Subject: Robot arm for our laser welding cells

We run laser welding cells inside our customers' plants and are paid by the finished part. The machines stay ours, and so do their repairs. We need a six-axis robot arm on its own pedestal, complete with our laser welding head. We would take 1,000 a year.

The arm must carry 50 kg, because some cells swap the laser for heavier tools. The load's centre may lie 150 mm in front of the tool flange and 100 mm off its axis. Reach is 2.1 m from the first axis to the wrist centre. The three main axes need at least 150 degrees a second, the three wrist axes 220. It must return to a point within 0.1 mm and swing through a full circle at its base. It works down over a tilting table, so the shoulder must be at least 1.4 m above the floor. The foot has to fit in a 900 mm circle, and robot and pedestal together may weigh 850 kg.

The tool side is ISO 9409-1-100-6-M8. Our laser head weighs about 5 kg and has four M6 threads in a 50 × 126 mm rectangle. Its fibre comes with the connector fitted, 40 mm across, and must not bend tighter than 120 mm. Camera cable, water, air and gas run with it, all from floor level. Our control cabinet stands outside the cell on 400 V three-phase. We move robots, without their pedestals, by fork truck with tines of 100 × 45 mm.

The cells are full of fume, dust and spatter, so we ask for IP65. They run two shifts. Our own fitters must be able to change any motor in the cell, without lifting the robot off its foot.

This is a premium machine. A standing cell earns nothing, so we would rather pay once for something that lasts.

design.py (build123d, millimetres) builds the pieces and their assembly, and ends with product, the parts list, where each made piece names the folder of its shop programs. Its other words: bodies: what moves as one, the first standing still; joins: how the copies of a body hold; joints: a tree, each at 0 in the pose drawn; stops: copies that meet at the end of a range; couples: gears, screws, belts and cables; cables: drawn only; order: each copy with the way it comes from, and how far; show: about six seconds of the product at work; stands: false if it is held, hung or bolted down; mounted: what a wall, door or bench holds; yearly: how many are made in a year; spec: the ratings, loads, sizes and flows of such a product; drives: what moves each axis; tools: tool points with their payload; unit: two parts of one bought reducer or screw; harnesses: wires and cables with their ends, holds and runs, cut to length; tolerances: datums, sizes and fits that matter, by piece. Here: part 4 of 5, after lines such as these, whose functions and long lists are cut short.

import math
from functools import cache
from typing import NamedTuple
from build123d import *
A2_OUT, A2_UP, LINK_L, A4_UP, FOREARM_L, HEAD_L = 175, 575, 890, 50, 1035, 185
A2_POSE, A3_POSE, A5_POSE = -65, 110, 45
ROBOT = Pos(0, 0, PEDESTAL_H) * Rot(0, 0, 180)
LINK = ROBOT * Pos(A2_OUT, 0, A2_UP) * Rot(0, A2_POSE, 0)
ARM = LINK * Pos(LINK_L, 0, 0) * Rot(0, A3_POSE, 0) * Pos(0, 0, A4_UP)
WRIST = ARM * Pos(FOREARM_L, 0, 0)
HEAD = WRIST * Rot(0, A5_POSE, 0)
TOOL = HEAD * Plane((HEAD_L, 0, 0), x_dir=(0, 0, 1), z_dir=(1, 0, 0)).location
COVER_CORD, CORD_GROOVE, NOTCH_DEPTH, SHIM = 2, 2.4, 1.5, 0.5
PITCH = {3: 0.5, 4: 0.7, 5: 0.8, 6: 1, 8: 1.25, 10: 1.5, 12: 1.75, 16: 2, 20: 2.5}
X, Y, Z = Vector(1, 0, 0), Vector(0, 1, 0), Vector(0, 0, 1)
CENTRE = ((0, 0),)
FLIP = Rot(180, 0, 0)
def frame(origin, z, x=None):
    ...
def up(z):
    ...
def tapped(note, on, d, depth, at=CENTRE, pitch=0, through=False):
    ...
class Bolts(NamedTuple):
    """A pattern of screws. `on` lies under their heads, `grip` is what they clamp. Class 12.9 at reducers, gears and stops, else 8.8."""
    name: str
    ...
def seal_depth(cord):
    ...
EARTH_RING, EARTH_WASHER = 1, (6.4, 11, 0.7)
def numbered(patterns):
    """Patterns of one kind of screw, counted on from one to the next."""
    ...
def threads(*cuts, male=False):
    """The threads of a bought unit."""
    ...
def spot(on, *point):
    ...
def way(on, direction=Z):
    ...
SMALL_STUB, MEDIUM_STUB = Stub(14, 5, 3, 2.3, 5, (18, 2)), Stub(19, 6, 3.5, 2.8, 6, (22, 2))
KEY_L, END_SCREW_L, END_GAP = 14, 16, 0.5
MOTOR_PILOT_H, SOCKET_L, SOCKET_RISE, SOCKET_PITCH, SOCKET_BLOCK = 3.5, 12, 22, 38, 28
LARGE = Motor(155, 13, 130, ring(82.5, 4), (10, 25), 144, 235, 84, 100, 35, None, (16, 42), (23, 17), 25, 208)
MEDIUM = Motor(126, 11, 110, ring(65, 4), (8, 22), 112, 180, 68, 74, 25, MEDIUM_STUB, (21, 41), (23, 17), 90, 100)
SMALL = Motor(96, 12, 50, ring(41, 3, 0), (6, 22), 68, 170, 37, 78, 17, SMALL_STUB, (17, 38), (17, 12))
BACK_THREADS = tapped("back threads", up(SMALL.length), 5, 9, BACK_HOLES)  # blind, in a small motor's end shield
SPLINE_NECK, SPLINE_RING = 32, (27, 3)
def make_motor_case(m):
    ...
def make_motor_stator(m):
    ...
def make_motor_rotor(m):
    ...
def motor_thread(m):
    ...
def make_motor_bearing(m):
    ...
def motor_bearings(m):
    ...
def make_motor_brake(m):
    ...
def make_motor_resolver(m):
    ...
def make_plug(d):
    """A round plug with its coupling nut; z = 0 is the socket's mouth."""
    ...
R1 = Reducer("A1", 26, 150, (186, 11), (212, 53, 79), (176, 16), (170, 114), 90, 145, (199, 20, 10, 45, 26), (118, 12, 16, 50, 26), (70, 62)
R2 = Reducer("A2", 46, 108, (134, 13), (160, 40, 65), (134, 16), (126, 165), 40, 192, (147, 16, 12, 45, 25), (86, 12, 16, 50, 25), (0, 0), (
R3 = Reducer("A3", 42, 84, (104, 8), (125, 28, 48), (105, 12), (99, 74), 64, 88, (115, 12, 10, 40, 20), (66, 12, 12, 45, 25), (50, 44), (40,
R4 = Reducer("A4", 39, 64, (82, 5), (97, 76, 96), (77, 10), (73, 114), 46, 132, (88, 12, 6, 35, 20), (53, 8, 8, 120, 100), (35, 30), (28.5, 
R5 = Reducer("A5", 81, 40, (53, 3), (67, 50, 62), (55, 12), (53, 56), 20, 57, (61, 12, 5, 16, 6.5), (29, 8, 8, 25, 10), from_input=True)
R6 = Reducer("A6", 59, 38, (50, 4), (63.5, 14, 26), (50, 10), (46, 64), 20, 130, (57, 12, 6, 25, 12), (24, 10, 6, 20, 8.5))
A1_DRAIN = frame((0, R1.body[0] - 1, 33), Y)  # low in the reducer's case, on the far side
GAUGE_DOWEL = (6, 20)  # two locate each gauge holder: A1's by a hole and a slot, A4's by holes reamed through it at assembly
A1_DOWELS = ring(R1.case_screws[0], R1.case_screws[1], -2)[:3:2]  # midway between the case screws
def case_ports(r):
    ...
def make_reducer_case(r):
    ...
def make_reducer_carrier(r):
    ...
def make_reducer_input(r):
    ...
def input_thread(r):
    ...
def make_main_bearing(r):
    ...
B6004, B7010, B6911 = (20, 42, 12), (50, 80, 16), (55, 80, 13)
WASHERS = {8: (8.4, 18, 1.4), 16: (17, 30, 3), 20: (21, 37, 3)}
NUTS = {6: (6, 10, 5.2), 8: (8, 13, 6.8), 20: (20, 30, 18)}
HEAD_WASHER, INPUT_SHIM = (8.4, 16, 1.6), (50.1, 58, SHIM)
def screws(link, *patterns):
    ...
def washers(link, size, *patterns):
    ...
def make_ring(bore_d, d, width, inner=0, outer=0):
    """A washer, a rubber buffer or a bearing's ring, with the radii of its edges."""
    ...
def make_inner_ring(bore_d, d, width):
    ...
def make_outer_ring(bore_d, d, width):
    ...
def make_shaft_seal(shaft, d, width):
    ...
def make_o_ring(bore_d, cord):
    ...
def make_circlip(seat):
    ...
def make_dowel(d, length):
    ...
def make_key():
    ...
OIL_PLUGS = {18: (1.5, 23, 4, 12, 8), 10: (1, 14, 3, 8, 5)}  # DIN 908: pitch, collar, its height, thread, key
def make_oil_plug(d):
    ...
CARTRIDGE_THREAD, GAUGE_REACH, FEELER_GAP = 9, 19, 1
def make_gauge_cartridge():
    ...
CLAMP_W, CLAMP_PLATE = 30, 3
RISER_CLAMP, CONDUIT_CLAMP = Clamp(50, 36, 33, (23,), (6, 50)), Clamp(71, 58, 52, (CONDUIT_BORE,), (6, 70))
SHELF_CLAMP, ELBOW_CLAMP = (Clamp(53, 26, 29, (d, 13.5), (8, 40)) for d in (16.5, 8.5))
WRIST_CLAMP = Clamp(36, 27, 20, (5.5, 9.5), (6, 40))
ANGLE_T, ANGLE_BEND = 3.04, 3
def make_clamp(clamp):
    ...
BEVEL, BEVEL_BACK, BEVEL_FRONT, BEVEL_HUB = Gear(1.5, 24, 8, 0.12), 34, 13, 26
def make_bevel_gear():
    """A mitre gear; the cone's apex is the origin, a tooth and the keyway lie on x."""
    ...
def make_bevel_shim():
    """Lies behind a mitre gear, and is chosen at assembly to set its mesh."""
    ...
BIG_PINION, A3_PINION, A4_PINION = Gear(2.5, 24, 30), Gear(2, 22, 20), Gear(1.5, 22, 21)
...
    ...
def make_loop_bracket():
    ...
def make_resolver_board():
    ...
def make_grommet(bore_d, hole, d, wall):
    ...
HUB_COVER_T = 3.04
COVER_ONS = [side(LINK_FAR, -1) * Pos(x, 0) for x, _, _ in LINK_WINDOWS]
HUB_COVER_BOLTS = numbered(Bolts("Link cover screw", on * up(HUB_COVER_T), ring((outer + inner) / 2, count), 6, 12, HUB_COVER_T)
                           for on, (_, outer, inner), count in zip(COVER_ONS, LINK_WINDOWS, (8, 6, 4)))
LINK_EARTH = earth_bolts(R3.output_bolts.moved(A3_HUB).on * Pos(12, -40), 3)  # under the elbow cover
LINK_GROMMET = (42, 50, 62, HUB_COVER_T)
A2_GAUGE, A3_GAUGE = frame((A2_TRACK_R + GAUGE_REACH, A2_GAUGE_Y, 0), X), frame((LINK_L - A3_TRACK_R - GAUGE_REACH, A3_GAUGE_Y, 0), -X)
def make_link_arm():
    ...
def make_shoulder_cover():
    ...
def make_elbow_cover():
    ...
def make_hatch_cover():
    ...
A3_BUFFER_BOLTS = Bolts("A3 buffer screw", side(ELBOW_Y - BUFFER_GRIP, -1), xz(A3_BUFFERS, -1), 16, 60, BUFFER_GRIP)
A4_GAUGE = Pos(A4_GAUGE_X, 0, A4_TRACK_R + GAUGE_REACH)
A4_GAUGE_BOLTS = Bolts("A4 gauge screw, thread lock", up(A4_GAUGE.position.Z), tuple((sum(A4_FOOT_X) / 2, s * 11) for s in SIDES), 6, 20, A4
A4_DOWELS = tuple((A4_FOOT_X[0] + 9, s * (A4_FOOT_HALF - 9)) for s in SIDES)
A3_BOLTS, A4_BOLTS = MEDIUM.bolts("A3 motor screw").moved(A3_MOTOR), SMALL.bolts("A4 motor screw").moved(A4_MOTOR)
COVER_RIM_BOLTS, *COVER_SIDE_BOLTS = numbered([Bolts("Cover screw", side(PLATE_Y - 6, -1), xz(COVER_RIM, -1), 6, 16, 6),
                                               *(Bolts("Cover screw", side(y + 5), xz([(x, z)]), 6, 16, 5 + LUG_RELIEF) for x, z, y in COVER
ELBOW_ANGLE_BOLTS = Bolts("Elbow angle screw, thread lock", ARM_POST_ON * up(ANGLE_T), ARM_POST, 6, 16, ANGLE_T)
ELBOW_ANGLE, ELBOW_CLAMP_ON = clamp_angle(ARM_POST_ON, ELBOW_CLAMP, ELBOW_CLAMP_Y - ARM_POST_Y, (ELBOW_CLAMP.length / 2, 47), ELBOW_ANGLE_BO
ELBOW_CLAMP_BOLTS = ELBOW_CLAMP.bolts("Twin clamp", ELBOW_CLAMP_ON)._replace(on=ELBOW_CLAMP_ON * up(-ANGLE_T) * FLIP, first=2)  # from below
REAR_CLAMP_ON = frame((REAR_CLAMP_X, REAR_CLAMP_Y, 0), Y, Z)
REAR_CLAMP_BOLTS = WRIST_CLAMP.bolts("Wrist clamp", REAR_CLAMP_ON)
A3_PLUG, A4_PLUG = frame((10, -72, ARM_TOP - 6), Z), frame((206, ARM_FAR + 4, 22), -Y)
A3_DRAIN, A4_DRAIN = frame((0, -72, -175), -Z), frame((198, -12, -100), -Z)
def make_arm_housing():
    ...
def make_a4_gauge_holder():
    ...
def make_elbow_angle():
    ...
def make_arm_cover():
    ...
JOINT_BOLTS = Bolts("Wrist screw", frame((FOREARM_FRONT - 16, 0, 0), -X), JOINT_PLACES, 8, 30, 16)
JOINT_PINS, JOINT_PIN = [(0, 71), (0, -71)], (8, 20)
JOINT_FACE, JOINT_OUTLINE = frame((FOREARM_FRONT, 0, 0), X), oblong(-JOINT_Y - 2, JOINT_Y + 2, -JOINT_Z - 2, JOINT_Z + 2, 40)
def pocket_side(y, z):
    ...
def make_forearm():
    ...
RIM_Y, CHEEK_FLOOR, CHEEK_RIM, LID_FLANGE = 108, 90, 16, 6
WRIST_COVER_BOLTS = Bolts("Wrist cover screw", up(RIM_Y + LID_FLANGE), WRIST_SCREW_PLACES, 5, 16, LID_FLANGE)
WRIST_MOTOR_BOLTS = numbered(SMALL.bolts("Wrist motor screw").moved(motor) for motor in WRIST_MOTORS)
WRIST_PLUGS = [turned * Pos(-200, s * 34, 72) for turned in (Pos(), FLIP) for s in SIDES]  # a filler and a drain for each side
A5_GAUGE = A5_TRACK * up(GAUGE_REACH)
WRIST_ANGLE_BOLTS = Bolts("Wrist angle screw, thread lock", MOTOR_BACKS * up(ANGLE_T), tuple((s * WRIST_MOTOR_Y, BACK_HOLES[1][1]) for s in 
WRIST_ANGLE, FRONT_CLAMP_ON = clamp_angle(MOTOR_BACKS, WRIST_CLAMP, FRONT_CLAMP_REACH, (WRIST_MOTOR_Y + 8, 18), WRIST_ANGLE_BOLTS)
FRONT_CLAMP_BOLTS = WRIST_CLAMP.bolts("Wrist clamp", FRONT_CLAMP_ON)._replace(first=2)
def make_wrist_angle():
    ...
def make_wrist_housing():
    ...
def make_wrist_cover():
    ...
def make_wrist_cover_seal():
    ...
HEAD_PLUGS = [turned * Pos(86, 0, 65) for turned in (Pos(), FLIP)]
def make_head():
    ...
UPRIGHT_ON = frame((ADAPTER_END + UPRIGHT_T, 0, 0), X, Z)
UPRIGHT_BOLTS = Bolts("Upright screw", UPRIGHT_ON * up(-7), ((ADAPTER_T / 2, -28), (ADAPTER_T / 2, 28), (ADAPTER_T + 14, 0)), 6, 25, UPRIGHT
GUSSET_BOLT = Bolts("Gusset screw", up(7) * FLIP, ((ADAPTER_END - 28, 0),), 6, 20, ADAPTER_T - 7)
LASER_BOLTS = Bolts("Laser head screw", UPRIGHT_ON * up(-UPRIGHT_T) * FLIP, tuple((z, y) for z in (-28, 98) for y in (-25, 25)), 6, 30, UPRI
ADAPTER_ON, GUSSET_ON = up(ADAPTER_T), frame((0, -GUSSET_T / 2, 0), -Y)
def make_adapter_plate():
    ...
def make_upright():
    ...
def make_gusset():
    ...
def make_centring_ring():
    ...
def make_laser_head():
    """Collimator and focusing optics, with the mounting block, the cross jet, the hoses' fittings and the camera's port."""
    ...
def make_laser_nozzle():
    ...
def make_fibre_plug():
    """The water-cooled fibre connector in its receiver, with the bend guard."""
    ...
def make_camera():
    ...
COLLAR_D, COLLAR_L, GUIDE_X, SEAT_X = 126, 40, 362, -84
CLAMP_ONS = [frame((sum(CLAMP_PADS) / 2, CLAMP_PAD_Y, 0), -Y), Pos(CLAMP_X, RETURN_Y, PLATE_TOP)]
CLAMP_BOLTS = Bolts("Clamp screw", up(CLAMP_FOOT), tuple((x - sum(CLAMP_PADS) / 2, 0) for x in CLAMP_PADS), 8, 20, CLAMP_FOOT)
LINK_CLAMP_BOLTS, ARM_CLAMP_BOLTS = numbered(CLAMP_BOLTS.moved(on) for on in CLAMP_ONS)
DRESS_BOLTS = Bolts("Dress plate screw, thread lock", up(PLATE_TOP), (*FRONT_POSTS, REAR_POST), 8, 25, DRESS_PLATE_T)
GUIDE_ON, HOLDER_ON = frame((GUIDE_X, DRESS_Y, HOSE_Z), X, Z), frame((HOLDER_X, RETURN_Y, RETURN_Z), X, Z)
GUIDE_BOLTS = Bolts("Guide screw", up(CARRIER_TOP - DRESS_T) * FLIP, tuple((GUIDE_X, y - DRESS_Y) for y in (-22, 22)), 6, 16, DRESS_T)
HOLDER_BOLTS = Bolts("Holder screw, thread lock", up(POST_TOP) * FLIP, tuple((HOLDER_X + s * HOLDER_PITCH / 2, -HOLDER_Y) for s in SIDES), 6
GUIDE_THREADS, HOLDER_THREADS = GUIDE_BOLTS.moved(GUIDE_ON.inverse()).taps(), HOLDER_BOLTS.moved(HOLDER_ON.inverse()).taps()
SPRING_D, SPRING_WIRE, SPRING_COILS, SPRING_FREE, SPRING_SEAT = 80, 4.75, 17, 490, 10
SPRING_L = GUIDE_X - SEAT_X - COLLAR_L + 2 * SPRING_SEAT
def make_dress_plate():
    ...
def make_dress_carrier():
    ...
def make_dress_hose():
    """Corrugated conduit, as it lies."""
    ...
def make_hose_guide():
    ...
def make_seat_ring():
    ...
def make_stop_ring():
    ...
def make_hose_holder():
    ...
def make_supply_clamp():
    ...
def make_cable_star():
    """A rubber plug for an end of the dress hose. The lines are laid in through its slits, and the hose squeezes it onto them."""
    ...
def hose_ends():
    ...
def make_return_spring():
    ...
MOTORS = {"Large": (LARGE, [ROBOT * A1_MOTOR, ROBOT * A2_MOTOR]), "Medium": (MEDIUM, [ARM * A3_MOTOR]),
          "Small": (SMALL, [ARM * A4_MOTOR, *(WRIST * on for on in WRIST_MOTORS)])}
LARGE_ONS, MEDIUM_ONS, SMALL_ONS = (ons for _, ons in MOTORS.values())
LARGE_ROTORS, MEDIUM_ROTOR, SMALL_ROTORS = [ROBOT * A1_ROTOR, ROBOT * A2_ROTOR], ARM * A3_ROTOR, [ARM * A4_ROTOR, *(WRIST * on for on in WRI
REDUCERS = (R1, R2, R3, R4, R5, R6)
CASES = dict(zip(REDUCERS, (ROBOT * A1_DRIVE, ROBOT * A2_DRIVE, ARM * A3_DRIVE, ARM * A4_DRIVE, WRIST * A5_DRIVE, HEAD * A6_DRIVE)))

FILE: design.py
CARRIERS = CASES | {R2: LINK * A2_HUB, R3: LINK * A3_HUB, R5: HEAD * A5_DRIVE}
WRIST_CHEEKS = [WRIST * cheek for cheek in CHEEKS]
NEAR_CHEEK = WRIST_CHEEKS[1]
PINION_SHAFTS, IDLERS = ([cheek * Pos(x, 0) for cheek in WRIST_CHEEKS] for x in (PINION_X, IDLER_X))
BEVELS = [*(rotor * up(-SMALL.shaft[0] - BEVEL_BACK) for rotor in SMALL_ROTORS[1:]), *(shaft * up(WRIST_MOTOR_Y) for shaft in PINION_SHAFTS), NEAR_CHEEK,
          HEAD * A6_INPUT * up(A6_FACE) * FLIP]
KEYS = [shaft * up(z) for shaft, apex in (*((shaft, WRIST_MOTOR_Y) for shaft in PINION_SHAFTS), (NEAR_CHEEK, 0)) for z in key_places(apex)]
SMALL_BEARINGS = [*(shaft * up(z) for shaft in PINION_SHAFTS for z in (WRIST_MOTOR_Y + BEVEL_BACK, SPUR_Y - B6004[2])), NEAR_CHEEK * up(BEVEL_BACK),
                  NEAR_CHEEK * up(SPUR_Y - B6004[2]),
                  *(idler * up(IDLER_BEARING_Y) for idler in IDLERS)]
INPUT_BEARINGS = [on * up(BEARING_Z - k * B7010[2]) for on in LARGE_ROTORS for k in (2, 1)]
HUB_ENDS = [SMALL_ROTORS[0] * up(-SMALL.shaft[1]) * FLIP, *(bevel * up(BEVEL_FRONT) * FLIP for bevel in BEVELS),
            *(shaft * up(SPUR_Y + SPUR_HUB) for shaft in (*PINION_SHAFTS, *WRIST_CHEEKS))]


def motor_o_ring(m, on):
    return on * up(m.o_ring[1] / 2 - seal_depth(m.o_ring[1])) * make_o_ring(*m.o_ring)


def end_bolts(name, stub, on):
    return Bolts(name, on * up(stub.washer[1]), CENTRE, stub.screw, END_SCREW_L, stub.washer[1] + END_GAP)


END_BOLTS = numbered(end_bolts("Gear screw, thread lock", SMALL_STUB, on) for on in HUB_ENDS)
A3_END_BOLT = end_bolts("A3 pinion screw, thread lock", MEDIUM_STUB, MEDIUM_ROTOR * up(-MEDIUM.shaft[1]) * FLIP)
END_WASHER, A3_END_WASHER = ((1.06 * stub.screw, *stub.washer) for stub in (SMALL_STUB, MEDIUM_STUB))
WRIST_LID_BOLTS = numbered(WRIST_COVER_BOLTS.moved(cheek) for cheek in CHEEKS)
TUBE_SEAL_ONS = {r: CASES[r] * up(z + width) * FLIP for r, (_, width, z) in TUBE_SEALS.items()}
LARGE_OIL = [ROBOT * on for on in (A1_FILL, A2_DRAIN, *A2_PLUGS)]
SMALL_OIL = [CASES[R1] * A1_DRAIN, *(ARM * on for on in (A3_PLUG, A4_PLUG, A3_DRAIN, A4_DRAIN)), *(WRIST * on for on in WRIST_PLUGS), *(HEAD * on for on in HEAD_PLUGS)]
GAUGES = [ROBOT * A1_GAUGE, LINK * A2_GAUGE, LINK * A3_GAUGE, ARM * A4_GAUGE, WRIST * A5_GAUGE]
BUFFERS = [link * bolts.on * Pos(x, y, -bolts.grip) for link, bolts in ((ROBOT, A2_BUFFER_BOLTS), (ARM, A3_BUFFER_BOLTS)) for x, y in bolts.at]
POWER_MOUTHS, RESOLVER_MOUTHS = ([on * LARGE.mouths()[k] for on in LARGE_ONS] for k in (0, 1))
EARTH_SCREWS = {"base earth": BASE_EARTH.moved(ROBOT), "column earth": COLUMN_EARTH.moved(ROBOT), "link earth": LINK_EARTH.moved(LINK)}
CORD_SUNK = COVER_CORD / 2 - seal_depth(COVER_CORD)
BOX, HOOD_FACE = ROBOT * RDC_ON, ROBOT * HOOD_ON
LINK_COVERS = [LINK * on for on in COVER_ONS]
WRIST_CLAMPS = [ARM * REAR_CLAMP_ON, WRIST * FRONT_CLAMP_ON]
SUPPLY_CLAMPS = [link * on for link, on in zip((LINK, ARM), CLAMP_ONS)]
CLAMP_NUTS = [ARM * ELBOW_CLAMP_ON * up(ELBOW_CLAMP.height + CLAMP_PLATE), WRIST_CLAMPS[1] * up(-ANGLE_T) * FLIP]
GAUGE_DOWELS = [*(ROBOT * A1_CASE.on * Pos(*p, -GAUGE_DOWEL[1] / 2) for p in A1_DOWELS), *(ARM * A4_GAUGE_BOLTS.on * Pos(*p, -GAUGE_DOWEL[1]) for p in A4_DOWELS)]

if __name__ == "__main__":
    assembly = Compound(children=[
        Pos() * make_floor_flange(),  # Floor flange-1
        up(FLOOR_T) * make_pedestal_tube(),  # Pedestal tube-1
        ROBOT * make_top_plate(),  # Top plate-1
        LINES_INLET * make_grommet(*LINES_GROMMET),  # Pedestal grommet-1
        Pos() * make_line_guide(),  # Line guide-1
        up(LINE_GUIDE_Z) * make_grommet(*GUIDE_GROMMET),  # Guide grommet-1
        Pos() * make_pedestal_cover(),  # Pedestal cover-1
        *[screw for screw in screws(Pos(), *HAND_BOLTS)],  # Pedestal cover screw
        *[Pos(x, y) * make_anchor() for x, y in ANCHORS],  # Anchor
        *[Pos(x, y, FLOOR_T) * make_ring(*WASHERS[20]) for x, y in ANCHORS],  # Anchor washer
        *[Pos(x, y, FLOOR_T + WASHERS[20][2]) * make_nut(*NUTS[20]) for x, y in ANCHORS],  # Anchor nut
        *[ROBOT * Pos(x, y, BASE_PIN_UP - BASE_PIN[1]) * make_dowel(*BASE_PIN) for x, y in BASE_PINS],  # Base pin
        ROBOT * make_base(),  # Base-1
        *[washer for washer in washers(ROBOT, WASHERS[20], BASE_BOLTS)],  # Base washer
        *[screw for screw in screws(ROBOT, BASE_BOLTS)],  # Base bolt
        ROBOT * make_hood(),  # Hood-1
        *[screw for screw in screws(ROBOT, *HOOD_BOLTS)],  # Hood screw
        HOOD_FACE * Pos(*MOTOR_SOCKET) * make_motor_socket(),  # Motor socket-1
        *[screw for screw in screws(ROBOT, SOCKET_BOLTS)],  # Socket screw
        HOOD_FACE * Pos(*DATA_SOCKET) * make_data_socket(),  # Data socket-1
        HOOD_FACE * Pos(*DATA_SOCKET, HOOD_T) * make_nut(20, 26, 4),  # Socket nut-1
        *[screw for screw in screws(ROBOT, EARTH_BOLT)],  # Earth stud
        HOOD_FACE * Pos(*EARTH_STUD) * FLIP * make_nut(*NUTS[8]),  # Earth nut-1
        HOOD_FACE * Pos(*EARTH_STUD, HOOD_T) * make_ring(*WASHERS[8]),  # Stud washer-1
        *[screw for screw in screws(Pos(), *EARTH_SCREWS.values())],  # Earth screw
        *[washer for washer in washers(Pos(), EARTH_WASHER, *EARTH_SCREWS.values())],  # Earth washer
        ROBOT * SLIDER_ON * make_stop_slider(),  # Stop slider-1
        *[ROBOT * frame((STOP_X, s * (SLIDER_TRAVEL + SLIDER_L / 2), STOP_Z), Y * s) * make_ring(*SLIDER_BUFFER) for s in SIDES],  # A1 buffer
        *[screw for screw in screws(ROBOT, STOP_ROD)],  # A1 stop rod

        ROBOT * make_column(),  # Column-1
        ROBOT * make_stop_dog(),  # Stop dog-1
        *[screw for screw in screws(ROBOT, DOG_BOLTS)],  # Dog screw
        ROBOT * make_a1_gauge_holder(),  # A1 gauge holder-1
        *[screw for screw in screws(ROBOT, A1_GAUGE_BOLTS)],  # A1 gauge screw
        *[ROBOT * on * make_fork_plate() for on in FORK_ONS],  # Fork plate
        *[ROBOT * on * Pos(0, FORK_TOP - FORK_TUBE[1] / 2, FORK_T + FORK_TUBE[0] / 2) * make_fork_tube() for on in FORK_ONS],  # Fork tube
        *[washer for washer in washers(ROBOT, WASHERS[16], *FORK_BOLTS)],  # Fork pocket washer
        *[screw for screw in screws(ROBOT, *FORK_BOLTS)],  # Fork pocket bolt, thread lock
        ROBOT * make_box_bracket(),  # Box bracket-1
        ROBOT * make_loop_bracket(),  # Loop bracket-1
        *[screw for screw in screws(ROBOT, *BRACKET_BOLTS)],  # Bracket screw, thread lock
        BOX * make_resolver_box(),  # Resolver box-1
        *[screw for screw in screws(BOX, RDC_BOLTS)],  # Resolver box screw
        BOX * up(BOARD_Z) * make_resolver_board(),  # Resolver board-1
        *[screw for screw in screws(BOX, BOARD_BOLTS)],  # Board screw
        BOX * RDC_ENTRY * make_grommet(*RDC_GROMMET),  # Box grommet-1
        BOX * up(RDC_D + CORD_SUNK) * make_lid_seal(),  # Lid seal-1
        BOX * make_resolver_lid(),  # Resolver lid-1
        *[screw for screw in screws(BOX, LID_BOLTS)],  # Lid screw
        *[on * make_input_shaft() for on in LARGE_ROTORS],  # Input shaft
        *[on * make_inner_ring(*B7010) for on in INPUT_BEARINGS],  # Input bearing inner
        *[on * make_outer_ring(*B7010) for on in INPUT_BEARINGS],  # Input bearing outer
        *[on * up(BEARING_Z) * make_ring(*INPUT_SHIM) for on in LARGE_ROTORS],  # Input shim
        *[on * up(INPUT_GROOVE[1]) * make_circlip(50) for on in LARGE_ROTORS],  # Input shaft circlip
        *[on * up(BEARING_Z) * make_circlip(80) for on in LARGE_ROTORS],  # Input bore circlip
        *[on * up(SEAL_Z) * FLIP * make_shaft_seal(50, 80, 8) for on in LARGE_ROTORS],  # Input seal
        *[on * up(-11) * make_o_ring(*SPLINE_RING) for on in LARGE_ROTORS],  # Spline O-ring
        *[motor_o_ring(MEDIUM, on) for on in MEDIUM_ONS],  # Medium motor O-ring
        *[motor_o_ring(SMALL, on) for on in SMALL_ONS],  # Small motor O-ring
        *[on * make_buffer() for on in BUFFERS],  # Buffer
        *[screw for screw in screws(ROBOT, A2_BUFFER_BOLTS)],  # A2 buffer screw
        *[screw for screw in screws(ARM, A3_BUFFER_BOLTS)],  # A3 buffer screw
        *[on * make_oil_plug(18) for on in LARGE_OIL],  # Large oil plug
        *[on * make_oil_plug(10) for on in SMALL_OIL],  # Small oil plug
        *[on * make_gauge_cartridge() for on in GAUGES],  # Gauge cartridge
        *[on * make_dowel(*GAUGE_DOWEL) for on in GAUGE_DOWELS],  # Gauge dowel

        *[on * make_motor_case(LARGE) for on in LARGE_ONS],  # Large motor case
        *[on * make_motor_stator(LARGE) for on in LARGE_ONS],  # Large motor stator
        *[on * make_motor_rotor(LARGE) for on in LARGE_ROTORS],  # Large motor rotor
        *[on * seat * make_motor_bearing(LARGE) for on in LARGE_ONS for seat in motor_bearings(LARGE)],  # Large motor bearing
        *[on * make_motor_brake(LARGE) for on in LARGE_ONS],  # Large motor brake
        *[on * make_motor_resolver(LARGE) for on in LARGE_ONS],  # Large motor resolver
        *[screw for screw in screws(ROBOT, *LARGE_BOLTS)],  # Large motor screw
        *[on * make_plug(23) for on in POWER_MOUTHS],  # Power plug
        *[on * make_plug(17) for on in RESOLVER_MOUTHS],  # Resolver plug
        *[on * make_motor_case(MEDIUM) for on in MEDIUM_ONS],  # Medium motor case
        *[on * make_motor_stator(MEDIUM) for on in MEDIUM_ONS],  # Medium motor stator
        MEDIUM_ROTOR * make_motor_rotor(MEDIUM),  # Medium motor rotor-1
        *[on * seat * make_motor_bearing(MEDIUM) for on in MEDIUM_ONS for seat in motor_bearings(MEDIUM)],  # Medium motor bearing
        *[on * make_motor_brake(MEDIUM) for on in MEDIUM_ONS],  # Medium motor brake
        *[on * make_motor_resolver(MEDIUM) for on in MEDIUM_ONS],  # Medium motor resolver
        *[screw for screw in screws(ARM, A3_BOLTS)],  # A3 motor screw
        *[on * make_motor_case(SMALL) for on in SMALL_ONS],  # Small motor case
        *[on * make_motor_stator(SMALL) for on in SMALL_ONS],  # Small motor stator
        *[on * make_motor_rotor(SMALL) for on in SMALL_ROTORS],  # Small motor rotor
        *[on * seat * make_motor_bearing(SMALL) for on in SMALL_ONS for seat in motor_bearings(SMALL)],  # Small motor bearing
        *[on * make_motor_brake(SMALL) for on in SMALL_ONS],  # Small motor brake
        *[on * make_motor_resolver(SMALL) for on in SMALL_ONS],  # Small motor resolver
        *[screw for screw in screws(ARM, A4_BOLTS)],  # A4 motor screw
        *[screw for screw in screws(WRIST, *WRIST_MOTOR_BOLTS)],  # Wrist motor screw

        CASES[R1] * make_reducer_case(R1),  # A1 reducer case-1
        CARRIERS[R1] * make_reducer_carrier(R1),  # A1 reducer carrier-1
        CASES[R1] * make_reducer_input(R1),  # A1 reducer input-1
        *[CASES[R1] * seat * make_main_bearing(R1) for seat in R1.bearings],  # A1 main bearing
        CASES[R1] * R1.o_ring[2] * make_o_ring(*R1.o_ring[:2]),  # A1 O-ring-1
        *[screw for screw in screws(ROBOT, A1_CASE_PLAIN)],  # A1 case screw
        *[screw for screw in screws(CARRIERS[R1], R1.output_bolts)],  # A1 output screw
        CASES[R1] * up(R1.gear_z) * make_a1_wheel(),  # A1 wheel-1
        *[screw for screw in screws(CASES[R1], R1.wheel_bolts)],  # A1 wheel screw, thread lock
        CARRIERS[R1] * make_a1_cable_tube(),  # A1 cable tube-1
        TUBE_SEAL_ONS[R1] * make_shaft_seal(R1.tube[0], *TUBE_SEALS[R1][:2]),  # A1 tube seal-1
        CASES[R2] * make_reducer_case(R2),  # A2 reducer case-1
        CARRIERS[R2] * make_reducer_carrier(R2),  # A2 reducer carrier-1
        CASES[R2] * make_reducer_input(R2),  # A2 reducer input-1
        *[CASES[R2] * seat * make_main_bearing(R2) for seat in R2.bearings],  # A2 main bearing
        CASES[R2] * R2.o_ring[2] * make_o_ring(*R2.o_ring[:2]),  # A2 O-ring-1
        *[screw for screw in screws(CASES[R2], R2.case_bolts)],  # A2 case screw
        *[screw for screw in screws(CARRIERS[R2], R2.output_bolts)],  # A2 output screw
        CASES[R2] * up(R2.gear_z) * make_a2_wheel(),  # A2 wheel-1
        *[screw for screw in screws(CASES[R2], R2.wheel_bolts)],  # A2 wheel screw, thread lock
        CASES[R3] * make_reducer_case(R3),  # A3 reducer case-1
        CARRIERS[R3] * make_reducer_carrier(R3),  # A3 reducer carrier-1
        CASES[R3] * make_reducer_input(R3),  # A3 reducer input-1
        *[CASES[R3] * seat * make_main_bearing(R3) for seat in R3.bearings],  # A3 main bearing
        CASES[R3] * R3.o_ring[2] * make_o_ring(*R3.o_ring[:2]),  # A3 O-ring-1
        *[screw for screw in screws(CASES[R3], R3.case_bolts)],  # A3 case screw
        *[screw for screw in screws(CARRIERS[R3], R3.output_bolts)],  # A3 output screw
        CASES[R3] * up(R3.gear_z) * make_a3_wheel(),  # A3 wheel-1
        *[screw for screw in screws(CASES[R3], R3.wheel_bolts)],  # A3 wheel screw, thread lock
        CARRIERS[R3] * make_a3_cable_tube(),  # A3 cable tube-1
        TUBE_SEAL_ONS[R3] * make_shaft_seal(R3.tube[0], *TUBE_SEALS[R3][:2]),  # A3 tube seal-1
        CASES[R4] * make_reducer_case(R4),  # A4 reducer case-1
        CARRIERS[R4] * make_reducer_carrier(R4),  # A4 reducer carrier-1
        CASES[R4] * make_reducer_input(R4),  # A4 reducer input-1
        *[CASES[R4] * seat * make_main_bearing(R4) for seat in R4.bearings],  # A4 main bearing
        CASES[R4] * R4.o_ring[2] * make_o_ring(*R4.o_ring[:2]),  # A4 O-ring-1
        *[screw for screw in screws(CASES[R4], R4.case_bolts)],  # A4 case screw
        *[screw for screw in screws(CARRIERS[R4], R4.output_bolts)],  # A4 output screw
        CASES[R4] * up(R4.gear_z) * make_a4_wheel(),  # A4 wheel-1
        *[screw for screw in screws(CASES[R4], R4.wheel_bolts)],  # A4 wheel screw, thread lock
        CARRIERS[R4] * make_a4_cable_tube(),  # A4 cable tube-1
        TUBE_SEAL_ONS[R4] * make_shaft_seal(R4.tube[0], *TUBE_SEALS[R4][:2]),  # A4 tube seal-1
        CASES[R5] * make_reducer_case(R5),  # A5 reducer case-1
        CARRIERS[R5] * make_reducer_carrier(R5),  # A5 reducer carrier-1
        CASES[R5] * make_reducer_input(R5),  # A5 reducer input-1
        *[CASES[R5] * seat * make_main_bearing(R5) for seat in R5.bearings],  # A5 main bearing
        CASES[R5] * R5.o_ring[2] * make_o_ring(*R5.o_ring[:2]),  # A5 O-ring-1
        NEAR_CHEEK * up(JOURNAL_RING_Y) * make_o_ring(*R5.o_ring[:2]),  # A5 O-ring-2
        *[screw for screw in screws(CASES[R5], R5.case_bolts)],  # A5 case screw, thread sealant
        *[screw for screw in screws(CARRIERS[R5], R5.output_bolts)],  # A5 output screw

        *[washer for washer in washers(CARRIERS[R5], HEAD_WASHER, R5.output_bolts)],  # A5 output washer
        CASES[R6] * make_reducer_case(R6),  # A6 reducer case-1
        CARRIERS[R6] * make_reducer_carrier(R6),  # A6 reducer carrier-1
        HEAD * A6_INPUT * make_reducer_input(R6),  # A6 reducer input-1
        *[CASES[R6] * seat * make_main_bearing(R6) for seat in R6.bearings],  # A6 main bearing
        CASES[R6] * R6.o_ring[2] * make_o_ring(*R6.o_ring[:2]),  # A6 O-ring-1
        *[screw for screw in screws(CASES[R6], R6.case_bolts)],  # A6 case screw
        *[screw for screw in screws(CARRIERS[R6], R6.output_bolts)],  # A6 output screw

        LINK * make_link_arm(),  # Link arm-1
        *[LINK_COVERS[0] * Rot(0, 0, angle) * make_shoulder_cover() for angle in (0, 180)],  # Shoulder cover
        LINK_COVERS[1] * make_elbow_cover(),  # Elbow cover-1
        LINK_COVERS[2] * make_hatch_cover(),  # Hatch cover-1
        LINK_COVERS[0] * up(HUB_COVER_T) * make_grommet(*LINK_GROMMET),  # Link grommet-1
        *[screw for screw in screws(LINK, *HUB_COVER_BOLTS)],  # Link cover screw

        ARM * make_arm_housing(),  # Arm housing-1
        ARM * make_arm_cover(),  # Arm cover-1
        *[screw for screw in screws(ARM, COVER_RIM_BOLTS, *COVER_SIDE_BOLTS)],  # Cover screw
        ARM * make_a4_gauge_holder(),  # A4 gauge holder-1
        *[screw for screw in screws(ARM, A4_GAUGE_BOLTS)],  # A4 gauge screw, thread lock
        MEDIUM_ROTOR * up(-MEDIUM.shaft[1]) * make_a3_pinion(),  # A3 pinion-1
        *[washer for washer in washers(Pos(), A3_END_WASHER, A3_END_BOLT)],  # A3 pinion washer
        *[screw for screw in screws(Pos(), A3_END_BOLT)],  # A3 pinion screw, thread lock
        SMALL_ROTORS[0] * up(-SMALL.shaft[1]) * make_a4_pinion(),  # A4 pinion-1
        ARM * make_forearm(),  # Forearm-1
        *[ARM * JOINT_FACE * Pos(x, y, -JOINT_PIN[1] / 2) * make_dowel(*JOINT_PIN) for x, y in JOINT_PINS],  # Wrist dowel
        *[screw for screw in screws(ARM, JOINT_BOLTS)],  # Wrist screw

        WRIST * make_wrist_housing(),  # Wrist housing-1
        *[cheek * up(RIM_Y + CORD_SUNK) * make_wrist_cover_seal() for cheek in WRIST_CHEEKS],  # Wrist cover seal
        *[cheek * make_wrist_cover() for cheek in WRIST_CHEEKS],  # Wrist cover
        *[screw for screw in screws(WRIST, *WRIST_LID_BOLTS)],  # Wrist cover screw
        *[on * make_bevel_gear() for on in BEVELS],  # Bevel gear
        *[on * make_bevel_shim() for on in BEVELS],  # Bevel shim
        *[shaft * make_pinion_shaft() for shaft in PINION_SHAFTS],  # Pinion shaft
        NEAR_CHEEK * make_cross_shaft(),  # Cross shaft-1
        *[on * make_key() for on in KEYS],  # Key
        *[shaft * up(SPUR_Y) * make_wrist_pinion() for shaft in PINION_SHAFTS],  # Wrist pinion
        *[idler * up(IDLER_Y) * make_wrist_idler() for idler in IDLERS],  # Wrist idler
        *[idler * make_idler_axle() for idler in IDLERS],  # Idler axle
        *[screw for screw in screws(WRIST, *IDLER_SCREWS)],  # Idler screw, thread lock
        *[cheek * up(SPUR_Y) * make_wrist_wheel() for cheek in WRIST_CHEEKS],  # Wrist wheel
        *[washer for washer in washers(Pos(), END_WASHER, *END_BOLTS)],  # Gear washer
        *[screw for screw in screws(Pos(), *END_BOLTS)],  # Gear screw, thread lock
        *[on * make_inner_ring(*B6004) for on in SMALL_BEARINGS],  # Wrist bearing inner
        *[on * make_outer_ring(*B6004) for on in SMALL_BEARINGS],  # Wrist bearing outer
        *[shaft * up(SPUR_Y) * make_circlip(42) for shaft in (*PINION_SHAFTS, NEAR_CHEEK)],  # Wrist circlip
        NEAR_CHEEK * make_journal(),  # Journal-1
        *[screw for screw in screws(NEAR_CHEEK, JOURNAL_BOLTS)],  # Journal screw, thread sealant
        HEAD * make_head(),  # Head-1
        NEAR_CHEEK * up(HEAD_BEARING_Y) * make_inner_ring(*B6911),  # Head bearing inner-1
        NEAR_CHEEK * up(HEAD_BEARING_Y) * make_outer_ring(*B6911),  # Head bearing outer-1
        NEAR_CHEEK * up(HEAD_SEAL_Y + 8) * FLIP * make_shaft_seal(55, 80, 8),  # Head seal-1
        TOOL * make_tool_flange(),  # Tool flange-1

        TOOL * up(-9) * Pos(FLANGE_CIRCLE, 0) * make_dowel(FLANGE_PIN, 16),  # Tool dowel-1
        TOOL * make_centring_ring(),  # Centring ring-1
        TOOL * ADAPTER_ON * make_adapter_plate(),  # Adapter plate-1
        *[screw for screw in screws(TOOL, TOOL_BOLTS)],  # Tool screw, thread lock
        TOOL * UPRIGHT_ON * make_upright(),  # Upright-1
        TOOL * GUSSET_ON * make_gusset(),  # Gusset-1
        *[screw for screw in screws(TOOL, UPRIGHT_BOLTS)],  # Upright screw
        *[screw for screw in screws(TOOL, GUSSET_BOLT)],  # Gusset screw
        TOOL * make_laser_head(),  # Laser head-1
        TOOL * make_laser_nozzle(),  # Laser nozzle-1
        TOOL * make_fibre_plug(),  # Fibre plug-1
        TOOL * make_camera(),  # Camera-1
        *[screw for screw in screws(TOOL, LASER_BOLTS)],  # Laser head screw

        ROBOT * RISER_CLAMP_ON * make_clamp(RISER_CLAMP),  # Riser clamp-1
        *[screw for screw in screws(ROBOT, RISER_CLAMP_BOLTS)],  # Riser clamp screw, thread lock
        ROBOT * CONDUIT_CLAMP_ON * make_clamp(CONDUIT_CLAMP),  # Conduit clamp-1
        *[screw for screw in screws(ROBOT, CONDUIT_CLAMP_BOLTS)],  # Conduit clamp screw, thread lock
        ROBOT * SHELF_CLAMP_ON * make_clamp(SHELF_CLAMP),  # Shelf clamp-1
        ARM * make_elbow_angle(),  # Elbow angle-1
        *[screw for screw in screws(ARM, ELBOW_ANGLE_BOLTS)],  # Elbow angle screw, thread lock
        ARM * ELBOW_CLAMP_ON * make_clamp(ELBOW_CLAMP),  # Elbow clamp-1
        *[screw for screw in screws(Pos(), SHELF_CLAMP_BOLTS.moved(ROBOT), ELBOW_CLAMP_BOLTS.moved(ARM))],  # Twin clamp screw, thread lock
        CLAMP_NUTS[0] * make_nut(*NUTS[8]),  # Elbow clamp nut-1
        WRIST * make_wrist_angle(),  # Wrist angle-1
        *[screw for screw in screws(WRIST, WRIST_ANGLE_BOLTS)],  # Wrist angle screw, thread lock
        *[on * make_clamp(WRIST_CLAMP) for on in WRIST_CLAMPS],  # Wrist clamp
        *[screw for screw in screws(Pos(), REAR_CLAMP_BOLTS.moved(ARM), FRONT_CLAMP_BOLTS.moved(WRIST))],  # Wrist clamp screw, thread lock
        CLAMP_NUTS[1] * make_nut(*NUTS[6]),  # Wrist clamp nut-1

        *[on * make_supply_clamp() for on in SUPPLY_CLAMPS],  # Supply clamp
        *[screw for on in SUPPLY_CLAMPS for screw in screws(on, CLAMP_BOLTS)],  # Clamp screw
        ARM * make_dress_plate(),  # Dress plate-1
        ARM * make_dress_carrier(),  # Dress carrier-1
        *[screw for screw in screws(ARM, DRESS_BOLTS)],  # Dress plate screw, thread lock
        ARM * GUIDE_ON * make_hose_guide(),  # Hose guide-1
        *[screw for screw in screws(ARM, GUIDE_BOLTS)],  # Guide screw
        ARM * HOLDER_ON * make_hose_holder(),  # Hose holder-1
        *[screw for screw in screws(ARM, HOLDER_BOLTS)],  # Holder screw, thread lock
        ARM * make_dress_hose(),  # Dress hose-1
        *[ARM * on * make_cable_star() for on in hose_ends()],  # Cable star
        ARM * GUIDE_ON * up(SEAT_X - GUIDE_X) * make_seat_ring(),  # Seat ring-1
        ARM * GUIDE_ON * up(COLLAR_L / 2) * make_stop_ring(),  # Stop ring-1
        ARM * GUIDE_ON * up(SPRING_SEAT - COLLAR_L / 2 - SPRING_L) * make_return_spring(),  # Return spring-1
    ])

# ---------------------------------------------------------------- product
ORANGE, BLACK, RUBBER = "#f04a10 paint", "black paint", "black rubber"
IRON, ALLOY, MILD, CASE_STEEL, BAR_ALLOY = "ductile iron", "aluminium A356", "mild steel S235", "case-hardening steel 16MnCr5", "aluminium 6061-T6"
MADE = {
    (IRON, BLACK): ["Base"],
    (IRON, ORANGE): ["Column", "Link arm"],
    (ALLOY, ORANGE): ["Arm housing", "Arm cover", "Forearm", "Wrist housing", "Wrist cover", "Head"],
    (ALLOY, BLACK): ["Resolver box"],
    (MILD, BLACK): ["Floor flange", "Pedestal tube", "Pedestal cover", "Line guide", "Top plate", "Hood", "Resolver lid", "Box bracket", "Loop bracket",
                    "Elbow angle", "Wrist angle", "Dress plate", "Dress carrier"],
    (MILD, ORANGE): ["Shoulder cover", "Elbow cover", "Hatch cover", "A1 gauge holder", "A4 gauge holder"],
    ("structural steel S355", ORANGE): ["Stop dog"],
    (MILD, "zinc steel"): ["Fork plate", "Fork tube"],
    (CASE_STEEL, "steel"): ["A4 pinion"],
    ("steel C45", "steel"): ["A1 cable tube", "A3 cable tube", "A4 cable tube", "Idler axle", "Journal"],
    ("steel C45", "blackened steel"): ["Stop slider"],
    ("alloy steel 42CrMo4", "steel"): ["A4 wheel", "Pinion shaft", "Cross shaft"],
    ("alloy steel 42CrMo4", "blackened steel"): ["Tool flange"],
    (BAR_ALLOY, "aluminium"): ["Adapter plate", "Upright", "Gusset", "Centring ring"],
    ("spring steel", BLACK): ["Return spring"],
    ("FR4", "green"): ["Resolver board"],
}
MOTOR_UNITS = {  # grams of case, stator, rotor, bearing, brake and resolver
    "Large": ("AC servo motor 22 N m 4.8 kW 560 V, to 5400 rpm, with 30 N m holding brake and resolver", (3500, 8200, 5000, 290, 2400, 300)),
    "Medium": ("AC servo motor 11 N m 2.6 kW 560 V, to 5400 rpm, with 15 N m holding brake, resolver and shaft seal", (1800, 3700, 2300, 130, 1200, 200)),
    "Small": ("AC servo motor 3 N m 1.1 kW 560 V, to 5400 rpm, with 4 N m holding brake, resolver and shaft seal", (600, 1300, 800, 45, 400, 90)),
}
MOTOR_PARTS = (("case", BLACK, "aluminium"), ("stator", "copper", "steel"), ("rotor", "steel", "steel"), ("bearing", "steel", "steel"),
               ("brake", "blackened steel", "steel"), ("resolver", "brass", "steel"))
REDUCER_GRAMS = dict(zip(REDUCERS, ((19000, 36000, 3200, 1000), (15000, 27000, 1900, 1000), (5600, 9000, 1000, 300), (4000, 7600, 900, 220), (2000, 1600, 120, 100),
                                    (2300, 1800, 290, 70))))
PATTERNS = {
    "zinc steel": [BASE_BOLTS, *HOOD_BOLTS, SOCKET_BOLTS, EARTH_BOLT, BASE_EARTH, *FORK_BOLTS, *LARGE_BOLTS, LID_BOLTS, BOARD_BOLTS, JOINT_BOLTS, *WRIST_LID_BOLTS,
                   TOOL_BOLTS, UPRIGHT_BOLTS, GUSSET_BOLT, LASER_BOLTS,
                   R1.case_bolts, DOG_BOLTS, A1_GAUGE_BOLTS, A4_GAUGE_BOLTS, R4.case_bolts, *HUB_COVER_BOLTS,
                   *HAND_BOLTS, RISER_CLAMP_BOLTS, CONDUIT_CLAMP_BOLTS, SHELF_CLAMP_BOLTS, REAR_CLAMP_BOLTS, ELBOW_ANGLE_BOLTS, WRIST_ANGLE_BOLTS],
    "blackened steel": [STOP_ROD, *BRACKET_BOLTS, RDC_BOLTS, A2_BUFFER_BOLTS, A3_BUFFER_BOLTS, A3_BOLTS, A4_BOLTS, *WRIST_MOTOR_BOLTS, COVER_RIM_BOLTS, A3_END_BOLT,
                        *END_BOLTS, *IDLER_SCREWS, JOURNAL_BOLTS,
                        DRESS_BOLTS, GUIDE_BOLTS, HOLDER_BOLTS, CLAMP_BOLTS, *(r.case_bolts for r in (R2, R3, R5, R6)), *(r.output_bolts for r in REDUCERS),
                        *(r.wheel_bolts for r in REDUCERS[:4])],
}


def bought(name, finish="steel", material="steel", **more):
    return {"bought": name, "finish": finish, "material": material, **more}


def thread(male, d, pitch, z0, z1):
    return [{"male": male, "d": d, "pitch": pitch, "from": [0, 0, z0], "to": [0, 0, z1]}]


def motor_pieces(size):
    (name, grams), m = MOTOR_UNITS[size], MOTORS[size][0]
    pieces = {f"{size} motor {part}": bought(name, finish, material, grams=g) for (part, finish, material), g in zip(MOTOR_PARTS, grams)}
    if m is SMALL:
        pieces[f"{size} motor case"]["threads"] = threads(BACK_THREADS)
    if m.stub:
        pieces[f"{size} motor rotor"]["threads"] = threads(motor_thread(m))
        pieces[f"{size} motor O-ring"] = bought("ORING {}x{}".format(*m.o_ring), RUBBER, "rubber NBR")
    else:
        pieces[f"{size} motor case"]["threads"] = threads(*(tapped("socket", mouth, d, SOCKET_L, pitch=1) for mouth, d in zip(m.mouths(), m.plugs)), male=True)
    return pieces


def reducer_pieces(r):
    name = f"{'hollow ' * bool(r.tube[0])}cycloidal reducer {r.ratio}:1, {2 * r.flange[0]:g} flange, with main bearings and output seal"
    case, carrier, shaft, bearing = REDUCER_GRAMS[r]
    return {f"{r.name} reducer case": bought(name, "steel" if r in (R5, R6) else ORANGE, grams=case, threads=threads(*case_ports(r)[1:])),
            f"{r.name} reducer carrier": bought(name, grams=carrier, threads=[] if r is R4 else threads(r.output_bolts.taps())),
            f"{r.name} reducer input": bought(name, grams=shaft, threads=threads(input_thread(r))), f"{r.name} main bearing": bought(name, grams=bearing),
            f"{r.name} O-ring": bought("ORING {}x{}".format(*r.o_ring), RUBBER, "rubber NBR")}


def seal(shaft, d, width):
    return bought(f"radial shaft seal DIN 3760 {shaft}x{d}x{width}", "brown rubber", "rubber FKM")


def ground_gear(kind, gear):
    return bought(f"{kind}, module {gear.module:g}, {gear.teeth} teeth, case-hardened, flanks ground to ISO 1328 grade 6", material=CASE_STEEL)


def block_clamp(clamp):
    kind, bores = "twin" if len(clamp.bores) == 2 else "single", " and ".join(f"{d:g}" for d in clamp.bores)
    return bought(f"{kind} clamp DIN 3015 with cover plate, rubber-cushioned, for {bores} mm", "black plastic", "PP")


LASER = "laser welding head 4 kW with fibre connector and camera"
PIECES = {
    **{name: {"folder": name.lower().replace(" ", "_"), "material": material, "finish": finish} for (material, finish), names in MADE.items() for name in names},
    **{b.name: {"bought": f"{b.standard} M{b.d}x{b.length}", "finish": finish} for finish, patterns in PATTERNS.items() for b in patterns},
    **{name: piece for size in MOTORS for name, piece in motor_pieces(size).items()},
    **{name: piece for r in REDUCERS for name, piece in reducer_pieces(r).items()},
    **{f"{r.name} tube seal": seal(r.tube[0], d, width) for r, (d, width, _) in TUBE_SEALS.items()},
    **{f"{name} bearing {ring_name}": bought(kind)
       for name, kind in (("Input", "angular contact ball bearing 7010 AC 2RZ, 25 degrees, of a matched back-to-back pair"), ("Wrist", "BEARING 6004"), ("Head", "ball bearing 6911 C3"))
       for ring_name in ("inner", "outer")},
    **{f"{name} washer": {"bought": f"ISO7089 M{d}", "finish": "zinc steel"} for name, d in (("Anchor", 20), ("Base", 20), ("Fork pocket", 16))},
    "A5 output washer": {"bought": "ISO7089 M8", "finish": "blackened steel"},  # hard, 300 HV
    **{f"{name} oil plug": bought(f"screw plug DIN 908 M{d}x{pitch} with captive seal", ORANGE, threads=thread(True, d, pitch, 0, -long))
       for name, (d, (pitch, _, _, long, _)) in zip(("Large", "Small"), OIL_PLUGS.items())},
    "Anchor": bought("chemical anchor rod M20", "zinc steel", threads=thread(True, 20, PITCH[20], 0, 55)),
    "Anchor nut": {"bought": "ISO4032 M20", "finish": "zinc steel"},
    "Stud washer": bought("toothed contact washer M8", "zinc steel", "spring steel"),
    "Earth washer": bought("toothed lock washer DIN 6797 M6", "zinc steel", "spring steel"),
    "Earth nut": {"bought": "ISO4032 M8", "finish": "zinc steel"}, "Socket nut": bought("lock nut M20x1.5", "nickel", "brass", threads=thread(False, 20, 1.5, 0, 4)),
    "Base pin": {"bought": "ISO2338 {}x{}".format(*BASE_PIN)}, "Wrist dowel": {"bought": "ISO2338 {}x{}".format(*JOINT_PIN)},
    "Tool dowel": {"bought": f"ISO2338 {FLANGE_PIN}x16"},
    "Motor socket": bought("heavy-duty bulkhead connector 24 B, IP65, with leading earth contact, five modules of 4 pins 830 V 40 A and a brake module of 12 pins",
                           "grey paint", "aluminium", grams=560, threads=threads(SOCKET_THREADS)),
    "Data socket": bought("M23 panel socket, 12 pins, IP67, with cable gland", "nickel", "brass", grams=70, threads=thread(True, 20, 1.5, 0, 12)),
    "Power plug": bought("M23 power plug, 6 pins 630 V 28 A", "nickel", "zinc", grams=110, threads=thread(False, 23, 1, -10, 0)),
    "Resolver plug": bought("M17 signal plug, 12 pins", "nickel", "zinc", grams=55, threads=thread(False, 17, 1, -10, 0)),
    "A1 buffer": bought("polyurethane buffer ring 44x20x16", RUBBER, "rubber"), "Buffer": bought("polyurethane stop buffer 40x40 on a steel core", "dark grey rubber", "TPU"),
    **{name: bought(f"slit grommet for a {size[1]} hole", RUBBER, "rubber EPDM")
       for name, size in (("Pedestal grommet", LINES_GROMMET), ("Guide grommet", GUIDE_GROMMET), ("Link grommet", LINK_GROMMET))},
    "Box grommet": bought("split sealing insert for eleven cables, for a 30 hole", RUBBER, "rubber EPDM"),
    **dict.fromkeys(("Lid seal", "Wrist cover seal"), bought(f"round cord {COVER_CORD} mm, vulcanised to a ring", RUBBER, "rubber NBR")),
    "Input seal": seal(50, 80, 8), "Head seal": seal(55, 80, 8), "Spline O-ring": bought("ORING {}x{}".format(*SPLINE_RING), RUBBER, "rubber NBR"),
    **{name: bought(f"circlip DIN {kind}", "blackened steel", "spring steel", flexible=True)
       for name, kind in (("Input shaft circlip", "471 50x2"), ("Input bore circlip", "472 80x2.5"), ("Wrist circlip", "472 42x1.75"))},
    "Gauge cartridge": bought("mastering gauge cartridge M8 with sprung feeler and cap", threads=thread(True, 8, PITCH[8], 0, -CARTRIDGE_THREAD)),
    "Gauge dowel": {"bought": "ISO2338 {}x{}".format(*GAUGE_DOWEL)},
    "Input shaft": ground_gear("input gear with ISO 14 socket 6x26x30 and ground seats", BIG_PINION), "A3 pinion": ground_gear("input gear with keyed bore 19", A3_PINION),
    **{f"A{k} wheel": ground_gear("centre gear", gear) for k, gear in enumerate((A1_WHEEL, A2_WHEEL, A3_WHEEL), 1)},
    "Wrist pinion": ground_gear("spur gear with keyed bore 14", WRIST_PINION), "Wrist wheel": ground_gear("spur gear with keyed bore 14", WRIST_WHEEL),
    "Wrist idler": ground_gear("idler gear with bore 42", WRIST_IDLER),
    "Riser clamp": block_clamp(RISER_CLAMP), "Conduit clamp": block_clamp(CONDUIT_CLAMP), "Shelf clamp": block_clamp(SHELF_CLAMP),
    "Elbow clamp": block_clamp(ELBOW_CLAMP), "Wrist clamp": block_clamp(WRIST_CLAMP),
    "Elbow clamp nut": {"bought": "ISO4032 M8", "finish": "zinc steel"}, "Wrist clamp nut": {"bought": "ISO4032 M6", "finish": "zinc steel"},
    "Bevel gear": bought("mitre gear, module 1.5, 24 teeth, case-hardened and lapped"), "Key": bought(f"parallel key DIN 6885 A 5x5x{KEY_L}"),
    "Gear washer": bought("shaft end washer 5.3x18x2"), "A3 pinion washer": bought("shaft end washer 6.4x22x2"),
    "Bevel shim": bought("keyed shim ring 14x26x0.5, from a set of 0.2 to 0.8"), "Input shim": bought("shim ring 50x58x0.5, from a set of 0.3 to 0.8"),
    "Laser head": bought(LASER, "#2c2e33 paint", "aluminium", grams=4200, threads=threads(LASER_BOLTS.taps())),
    "Laser nozzle": bought(LASER, "nickel", "copper", grams=120),
    "Fibre plug": bought(LASER, "stainless steel", grams=600), "Camera": bought(LASER, "black plastic", "aluminium", grams=200),
    "Dress hose": bought("corrugated polyurethane conduit NW 56", "black plastic", "TPU", grams=740),
    "Hose guide": bought("conduit slide bearing NW 56", "black plastic", "PA6", threads=threads(GUIDE_THREADS)),
    "Hose holder": bought("band clamp for conduit NW 56", BLACK, "aluminium", threads=threads(HOLDER_THREADS)),
    "Supply clamp": bought("conduit clamp NW 29 with foot", "black plastic", "PA6"), "Cable star": bought("slit cable star NW 56", RUBBER, "rubber EPDM"),
    "Seat ring": bought("conduit spring seat clip NW 56", "black plastic", "PA6"), "Stop ring": bought("conduit protector clip NW 56", "black plastic", "PA6"),
}


def copies(*items):
    """Copies from names (the first copy), from (name, numbers ...) and from screw patterns."""
    return [copy for item in items for copy in (item.copies if isinstance(item, Bolts) else [f"{item}-1"] if isinstance(item, str) else [f"{item[0]}-{k}" for k in item[1:]])]


def motor(size, k):
    """What stands still of a motor."""
    return [*((f"{size} motor {part}", k) for part in ("case", "stator", "brake", "resolver")), (f"{size} motor bearing", 2 * k - 1, 2 * k)]


def case(r):
    return [f"{r.name} reducer case", (f"{r.name} main bearing", 1, 2), f"{r.name} O-ring", A1_CASE_PLAIN if r is R1 else r.case_bolts,
            *[f"{r.name} tube seal"] * (r in TUBE_SEALS)]


def carrier(r):
    return [f"{r.name} reducer carrier", r.output_bolts, *[f"{r.name} cable tube"] * (r in TUBE_SEALS)]


def hub(k):
    """The washer and screw that hold a gear on its shaft."""
    return [("Gear washer", k), ("Gear screw, thread lock", k)]


def bevel(k):
    return [("Bevel gear", k), ("Bevel shim", k), *hub(k + 1)]


EIGHT = range(1, 9)
BODIES = {
    "base": ["Base"],
    "column": ["Column", *case(R1), *case(R2), "Stop dog", DOG_BOLTS, "A1 gauge holder", A1_GAUGE_BOLTS, ("Fork plate", 1, 2), ("Fork tube", 1, 2), ("Fork pocket washer", 1, 2, 3, 4), *FORK_BOLTS,
               "Box bracket", "Loop bracket", *BRACKET_BOLTS, "Riser clamp", RISER_CLAMP_BOLTS, "Shelf clamp", SHELF_CLAMP_BOLTS,
               "Conduit clamp", CONDUIT_CLAMP_BOLTS, ("Gauge dowel", 1, 2),
               "Resolver box", RDC_BOLTS, "Resolver board", BOARD_BOLTS, "Box grommet", "Resolver lid", LID_BOLTS, ("Input bearing outer", 1, 2, 3, 4),
               ("Input bore circlip", 1, 2), ("Input seal", 1, 2),
               *motor("Large", 1), *motor("Large", 2), *LARGE_BOLTS, ("Power plug", 1, 2), ("Resolver plug", 1, 2), ("Buffer", 1, 2), A2_BUFFER_BOLTS,
               ("Large oil plug", 1, 2, 3, 4, 5), "Small oil plug", "Gauge cartridge", "Lid seal", COLUMN_EARTH, ("Earth washer", 2)],
    "link arm": ["Link arm", *carrier(R2), *carrier(R3), ("Shoulder cover", 1, 2), "Elbow cover", "Hatch cover", "Link grommet", *HUB_COVER_BOLTS, "Supply clamp",
                 LINK_CLAMP_BOLTS, ("Gauge cartridge", 2, 3), LINK_EARTH, ("Earth washer", 3)],
    "arm": ["Arm housing", *case(R3), *case(R4), "Arm cover", COVER_RIM_BOLTS, *COVER_SIDE_BOLTS, *motor("Medium", 1), A3_BOLTS, *motor("Small", 1), A4_BOLTS,
            "Medium motor O-ring", "Small motor O-ring", ("Buffer", 3, 4), A3_BUFFER_BOLTS,
            ("Small oil plug", 2, 3, 4, 5), ("Gauge cartridge", 4), "A4 gauge holder", A4_GAUGE_BOLTS, ("Gauge dowel", 3, 4),
            "Elbow angle", ELBOW_ANGLE_BOLTS, "Elbow clamp", ELBOW_CLAMP_BOLTS, "Elbow clamp nut", "Wrist clamp", REAR_CLAMP_BOLTS, ("Supply clamp", 2), ARM_CLAMP_BOLTS,
            "Dress plate", "Dress carrier", DRESS_BOLTS, "Hose guide", GUIDE_BOLTS, "Hose holder", HOLDER_BOLTS,
            "Dress hose", ("Cable star", 1, 2), "Seat ring", "Stop ring", "Return spring"],
    "forearm": ["Forearm", *carrier(R4), *case(R5), ("Wrist dowel", 1, 2), JOINT_BOLTS, "Wrist housing", ("Wrist cover", 1, 2), *WRIST_LID_BOLTS, *motor("Small", 2),
                *motor("Small", 3), *WRIST_MOTOR_BOLTS, "Wrist angle", WRIST_ANGLE_BOLTS, ("Wrist clamp", 2), FRONT_CLAMP_BOLTS, "Wrist clamp nut",
                ("Idler axle", 1, 2), *IDLER_SCREWS, ("Wrist bearing outer", 1, 2, 3, 4, 5, 6), ("Wrist bearing inner", 7, 8), ("Wrist circlip", 1, 2, 3), "Journal",
                JOURNAL_BOLTS, "Head bearing inner", ("A5 O-ring", 2), ("Small motor O-ring", 2, 3), ("Wrist cover seal", 1, 2),
                ("Small oil plug", 6, 7, 8, 9), ("Gauge cartridge", 5)],
    "head": ["Head", *carrier(R5), *case(R6), "Head bearing outer", "Head seal", ("A5 output washer", *EIGHT), ("Small oil plug", 10, 11)],
    "flange": ["Tool flange", *carrier(R6), "Tool dowel", "Centring ring", "Adapter plate", TOOL_BOLTS, "Upright", "Gusset", UPRIGHT_BOLTS, GUSSET_BOLT,
               "Laser head", "Laser nozzle", "Fibre plug", "Camera", LASER_BOLTS],
    "stop slider": ["Stop slider"],
    **{f"{r.name} input": [f"{r.name} reducer input", f"{r.name} wheel", r.wheel_bolts] for r in REDUCERS[:4]},
    **{f"A{k} rotor": [*((name, k) for name in ("Large motor rotor", "Input shaft", "Input shim", "Input shaft circlip", "Spline O-ring")),
                       ("Input bearing inner", 2 * k - 1, 2 * k)] for k in (1, 2)},
    "A3 rotor": ["Medium motor rotor", "A3 pinion", "A3 pinion washer", A3_END_BOLT],
    "A4 rotor": ["Small motor rotor", "A4 pinion", *hub(1)],
    "A5 input": ["A5 reducer input", "Wrist wheel", *hub(10)],
    "A6 input": ["A6 reducer input", *bevel(6)],
    "A6 cross shaft": ["Cross shaft", *bevel(5), ("Wrist wheel", 2), *hub(11), ("Key", 5, 6), ("Wrist bearing inner", 5, 6)],
    **{f"A{k + 4} idler": [("Wrist idler", k), ("Wrist bearing outer", k + 6)] for k in (1, 2)},
    **{f"A{k + 4} pinion shaft": [("Pinion shaft", k), ("Wrist pinion", k), *hub(k + 7), *bevel(k + 2),
                                  *((name, 2 * k - 1, 2 * k) for name in ("Key", "Wrist bearing inner"))] for k in (1, 2)},
    **{f"A{k + 4} rotor": [("Small motor rotor", k + 1), *bevel(k)] for k in (1, 2)},
}

# Flange sealant closes the faces of the A4 and A5 carriers, whose screws come out of the oil; it holds nothing and is not listed
JOINS = [
    ("weld", "Pedestal tube", "Floor flange", "Line guide", "Top plate"), ("weld", "Dress plate", "Dress carrier"),
    *(("weld", ("Fork plate", k), ("Fork tube", k)) for k in (1, 2)),
    ("press", "Top plate", ("Base pin", 1, 2)), ("press", "Wrist housing", ("Wrist dowel", 1, 2)), ("press", "Adapter plate", "Tool dowel", "Centring ring"),
    ("press", "A1 stop rod", ("A1 buffer", 1, 2)), ("press", "A1 reducer case", ("Gauge dowel", 1, 2)), ("press", "A4 gauge holder", ("Gauge dowel", 3, 4)),
    *(("press", f"{r.name} reducer carrier", f"{r.name} cable tube") for r in TUBE_SEALS),
    ("press", "Column", "A1 tube seal", ("Input seal", 1, 2)), ("press", "Arm housing", "A3 tube seal", "A4 tube seal"),
    ("press", "Head", "Head seal", "Head bearing outer"),
    *(("press", ("Input shaft", k), ("Input bearing inner", 2 * k - 1, 2 * k)) for k in (1, 2)),
    *(("press", shaft, ("Wrist bearing inner", 2 * k - 1, 2 * k)) for k, shaft in enumerate((("Pinion shaft", 1), ("Pinion shaft", 2), "Cross shaft"), 1)),
    *(("press", ("Wrist idler", k), ("Wrist bearing outer", k + 6)) for k in (1, 2)),
    ("clamp", "Dress hose", "Hose holder", "Seat ring", "Stop ring"), ("press", "Dress hose", ("Cable star", 1, 2)),
]

# Axes
LINKS = ("base", "column", "link arm", "arm", "forearm", "head", "flange")
AXES = {"A1": (ROBOT, -Z, 0), "A2": (LINK, Y, A2_POSE), "A3": (LINK * Pos(LINK_L, 0, 0), Y, A3_POSE), "A4": (ARM, -X, 0), "A5": (WRIST, Y, A5_POSE),
        "A6": (TOOL, -Z, 0)}
# Motor torque x ratio x 0.85: A1 22 x 139, A2 22 x 169, A3 11 x 139, A4 3 x 103, A5 3 x 109, A6 3 x 79. The peaks take under three times the motor's torque.
RATINGS = {"A1": (2400, 5500, 180), "A2": (3100, 7000, 175), "A3": (1200, 3000, 175), "A4": (260, 650, 250), "A5": (250, 610, 250), "A6": (150, 380, 360)}  # rated and peak N m, degrees a second
AXIS_MOTORS = dict(zip(AXES, (("Large", 1), ("Large", 2), ("Medium", 1), ("Small", 1), ("Small", 2), ("Small", 3))))


def hinge(name, on, moves, place, axis=Z, **more):
    return {"name": name, "type": "hinge", "on": on, "moves": moves, "at": spot(place, 0, 0, 0), "axis": way(place, axis), **more}


# Each shaft of the gearing: the link that carries it, its place, what it follows, the ratio, and the two gears.
SHAFTS = {
    **{f"{r.name} input": (on, CASES[r], r.name, r.ratio, f"{r.name} reducer input", f"{r.name} reducer carrier")
       for r, on in zip(REDUCERS, ("column", "column", "arm", "arm", "forearm", "head"))},
    "A1 rotor": ("column", LARGE_ROTORS[0], "A1 input", -A1_WHEEL.teeth / BIG_PINION.teeth, "Input shaft", "A1 wheel"),
    "A2 rotor": ("column", LARGE_ROTORS[1], "A2 input", -A2_WHEEL.teeth / BIG_PINION.teeth, ("Input shaft", 2), "A2 wheel"),
    "A3 rotor": ("arm", MEDIUM_ROTOR, "A3 input", -A3_WHEEL.teeth / A3_PINION.teeth, "A3 pinion", "A3 wheel"),
    "A4 rotor": ("arm", SMALL_ROTORS[0], "A4 input", -A4_WHEEL.teeth / A4_PINION.teeth, "A4 pinion", "A4 wheel"),
    # This shaft lies on A5, and turns by the sum of A5 and the A6 input: when the head tilts, the controller turns the A6 motor so that the two bevels go along.
    "A6 cross shaft": ("forearm", NEAR_CHEEK, "A6 input", 1, ("Bevel gear", 5), ("Bevel gear", 6)),
    **{f"A{k + 4} idler": ("forearm", IDLERS[k - 1], driver, -WRIST_WHEEL.teeth / WRIST_IDLER.teeth, ("Wrist idler", k), ("Wrist wheel", k))
       for k, driver in ((1, "A5 input"), (2, "A6 cross shaft"))},
    **{f"A{k + 4} pinion shaft": ("forearm", PINION_SHAFTS[k - 1], f"A{k + 4} idler", -WRIST_IDLER.teeth / WRIST_PINION.teeth, ("Wrist pinion", k),
                                  ("Wrist idler", k)) for k in (1, 2)},
    **{f"A{k + 4} rotor": ("forearm", SMALL_ROTORS[k], f"A{k + 4} pinion shaft", -1, ("Bevel gear", k), ("Bevel gear", k + 2)) for k in (1, 2)},
}


# Order of assembly
def put(on, travel, *items):
    """These copies come down the z of that frame."""
    return {"put": [c.removesuffix("-1") if c[0] == "@" else c for c in copies(*items)], "from": way(on), "travel": travel}


def first(*items):
    return {"put": copies(*items)}


def fasten(link, *patterns, travel=0):
    return [put(link * b.on, travel or b.length + 10, b) for b in patterns]


def from_outside(link, bolts, lift, names=()):
    """Screws or their washers that come in toward the bolt circle's middle, and then go down their holes."""
    on = link * bolts.on
    return [{"put": [copy], "path": [way(on, Z * lift), way(on, Vector(*p).normalized() * 160)]} for copy, p in zip(names or bolts.copies, bolts.at)]


def wrist_screw_steps():
    """Each screw is laid into its pocket from the side, and run forward."""
    outward = [pocket_side(y, z) for _, y, z in (spot(JOINT_BOLTS.on, *p, 0) for p in JOINT_BOLTS.at)]
    return [{"put": [copy], "path": [way(ARM, -X * (JOINT_BOLTS.length + 5)), way(ARM, out * 40)]} for copy, out in zip(JOINT_BOLTS.copies, outward)]


def group(name, *steps):
    return {"group": name, "steps": list(steps)}


def hub_steps(k):
    return [put(END_BOLTS[k - 1].on, 10, ("Gear washer", k)), *fasten(Pos(), END_BOLTS[k - 1])]


def bearing(name, k):
    return (f"{name} bearing inner", k), (f"{name} bearing outer", k)


def motor_unit(size, k):
    return *motor(size, k), (f"{size} motor rotor", k)
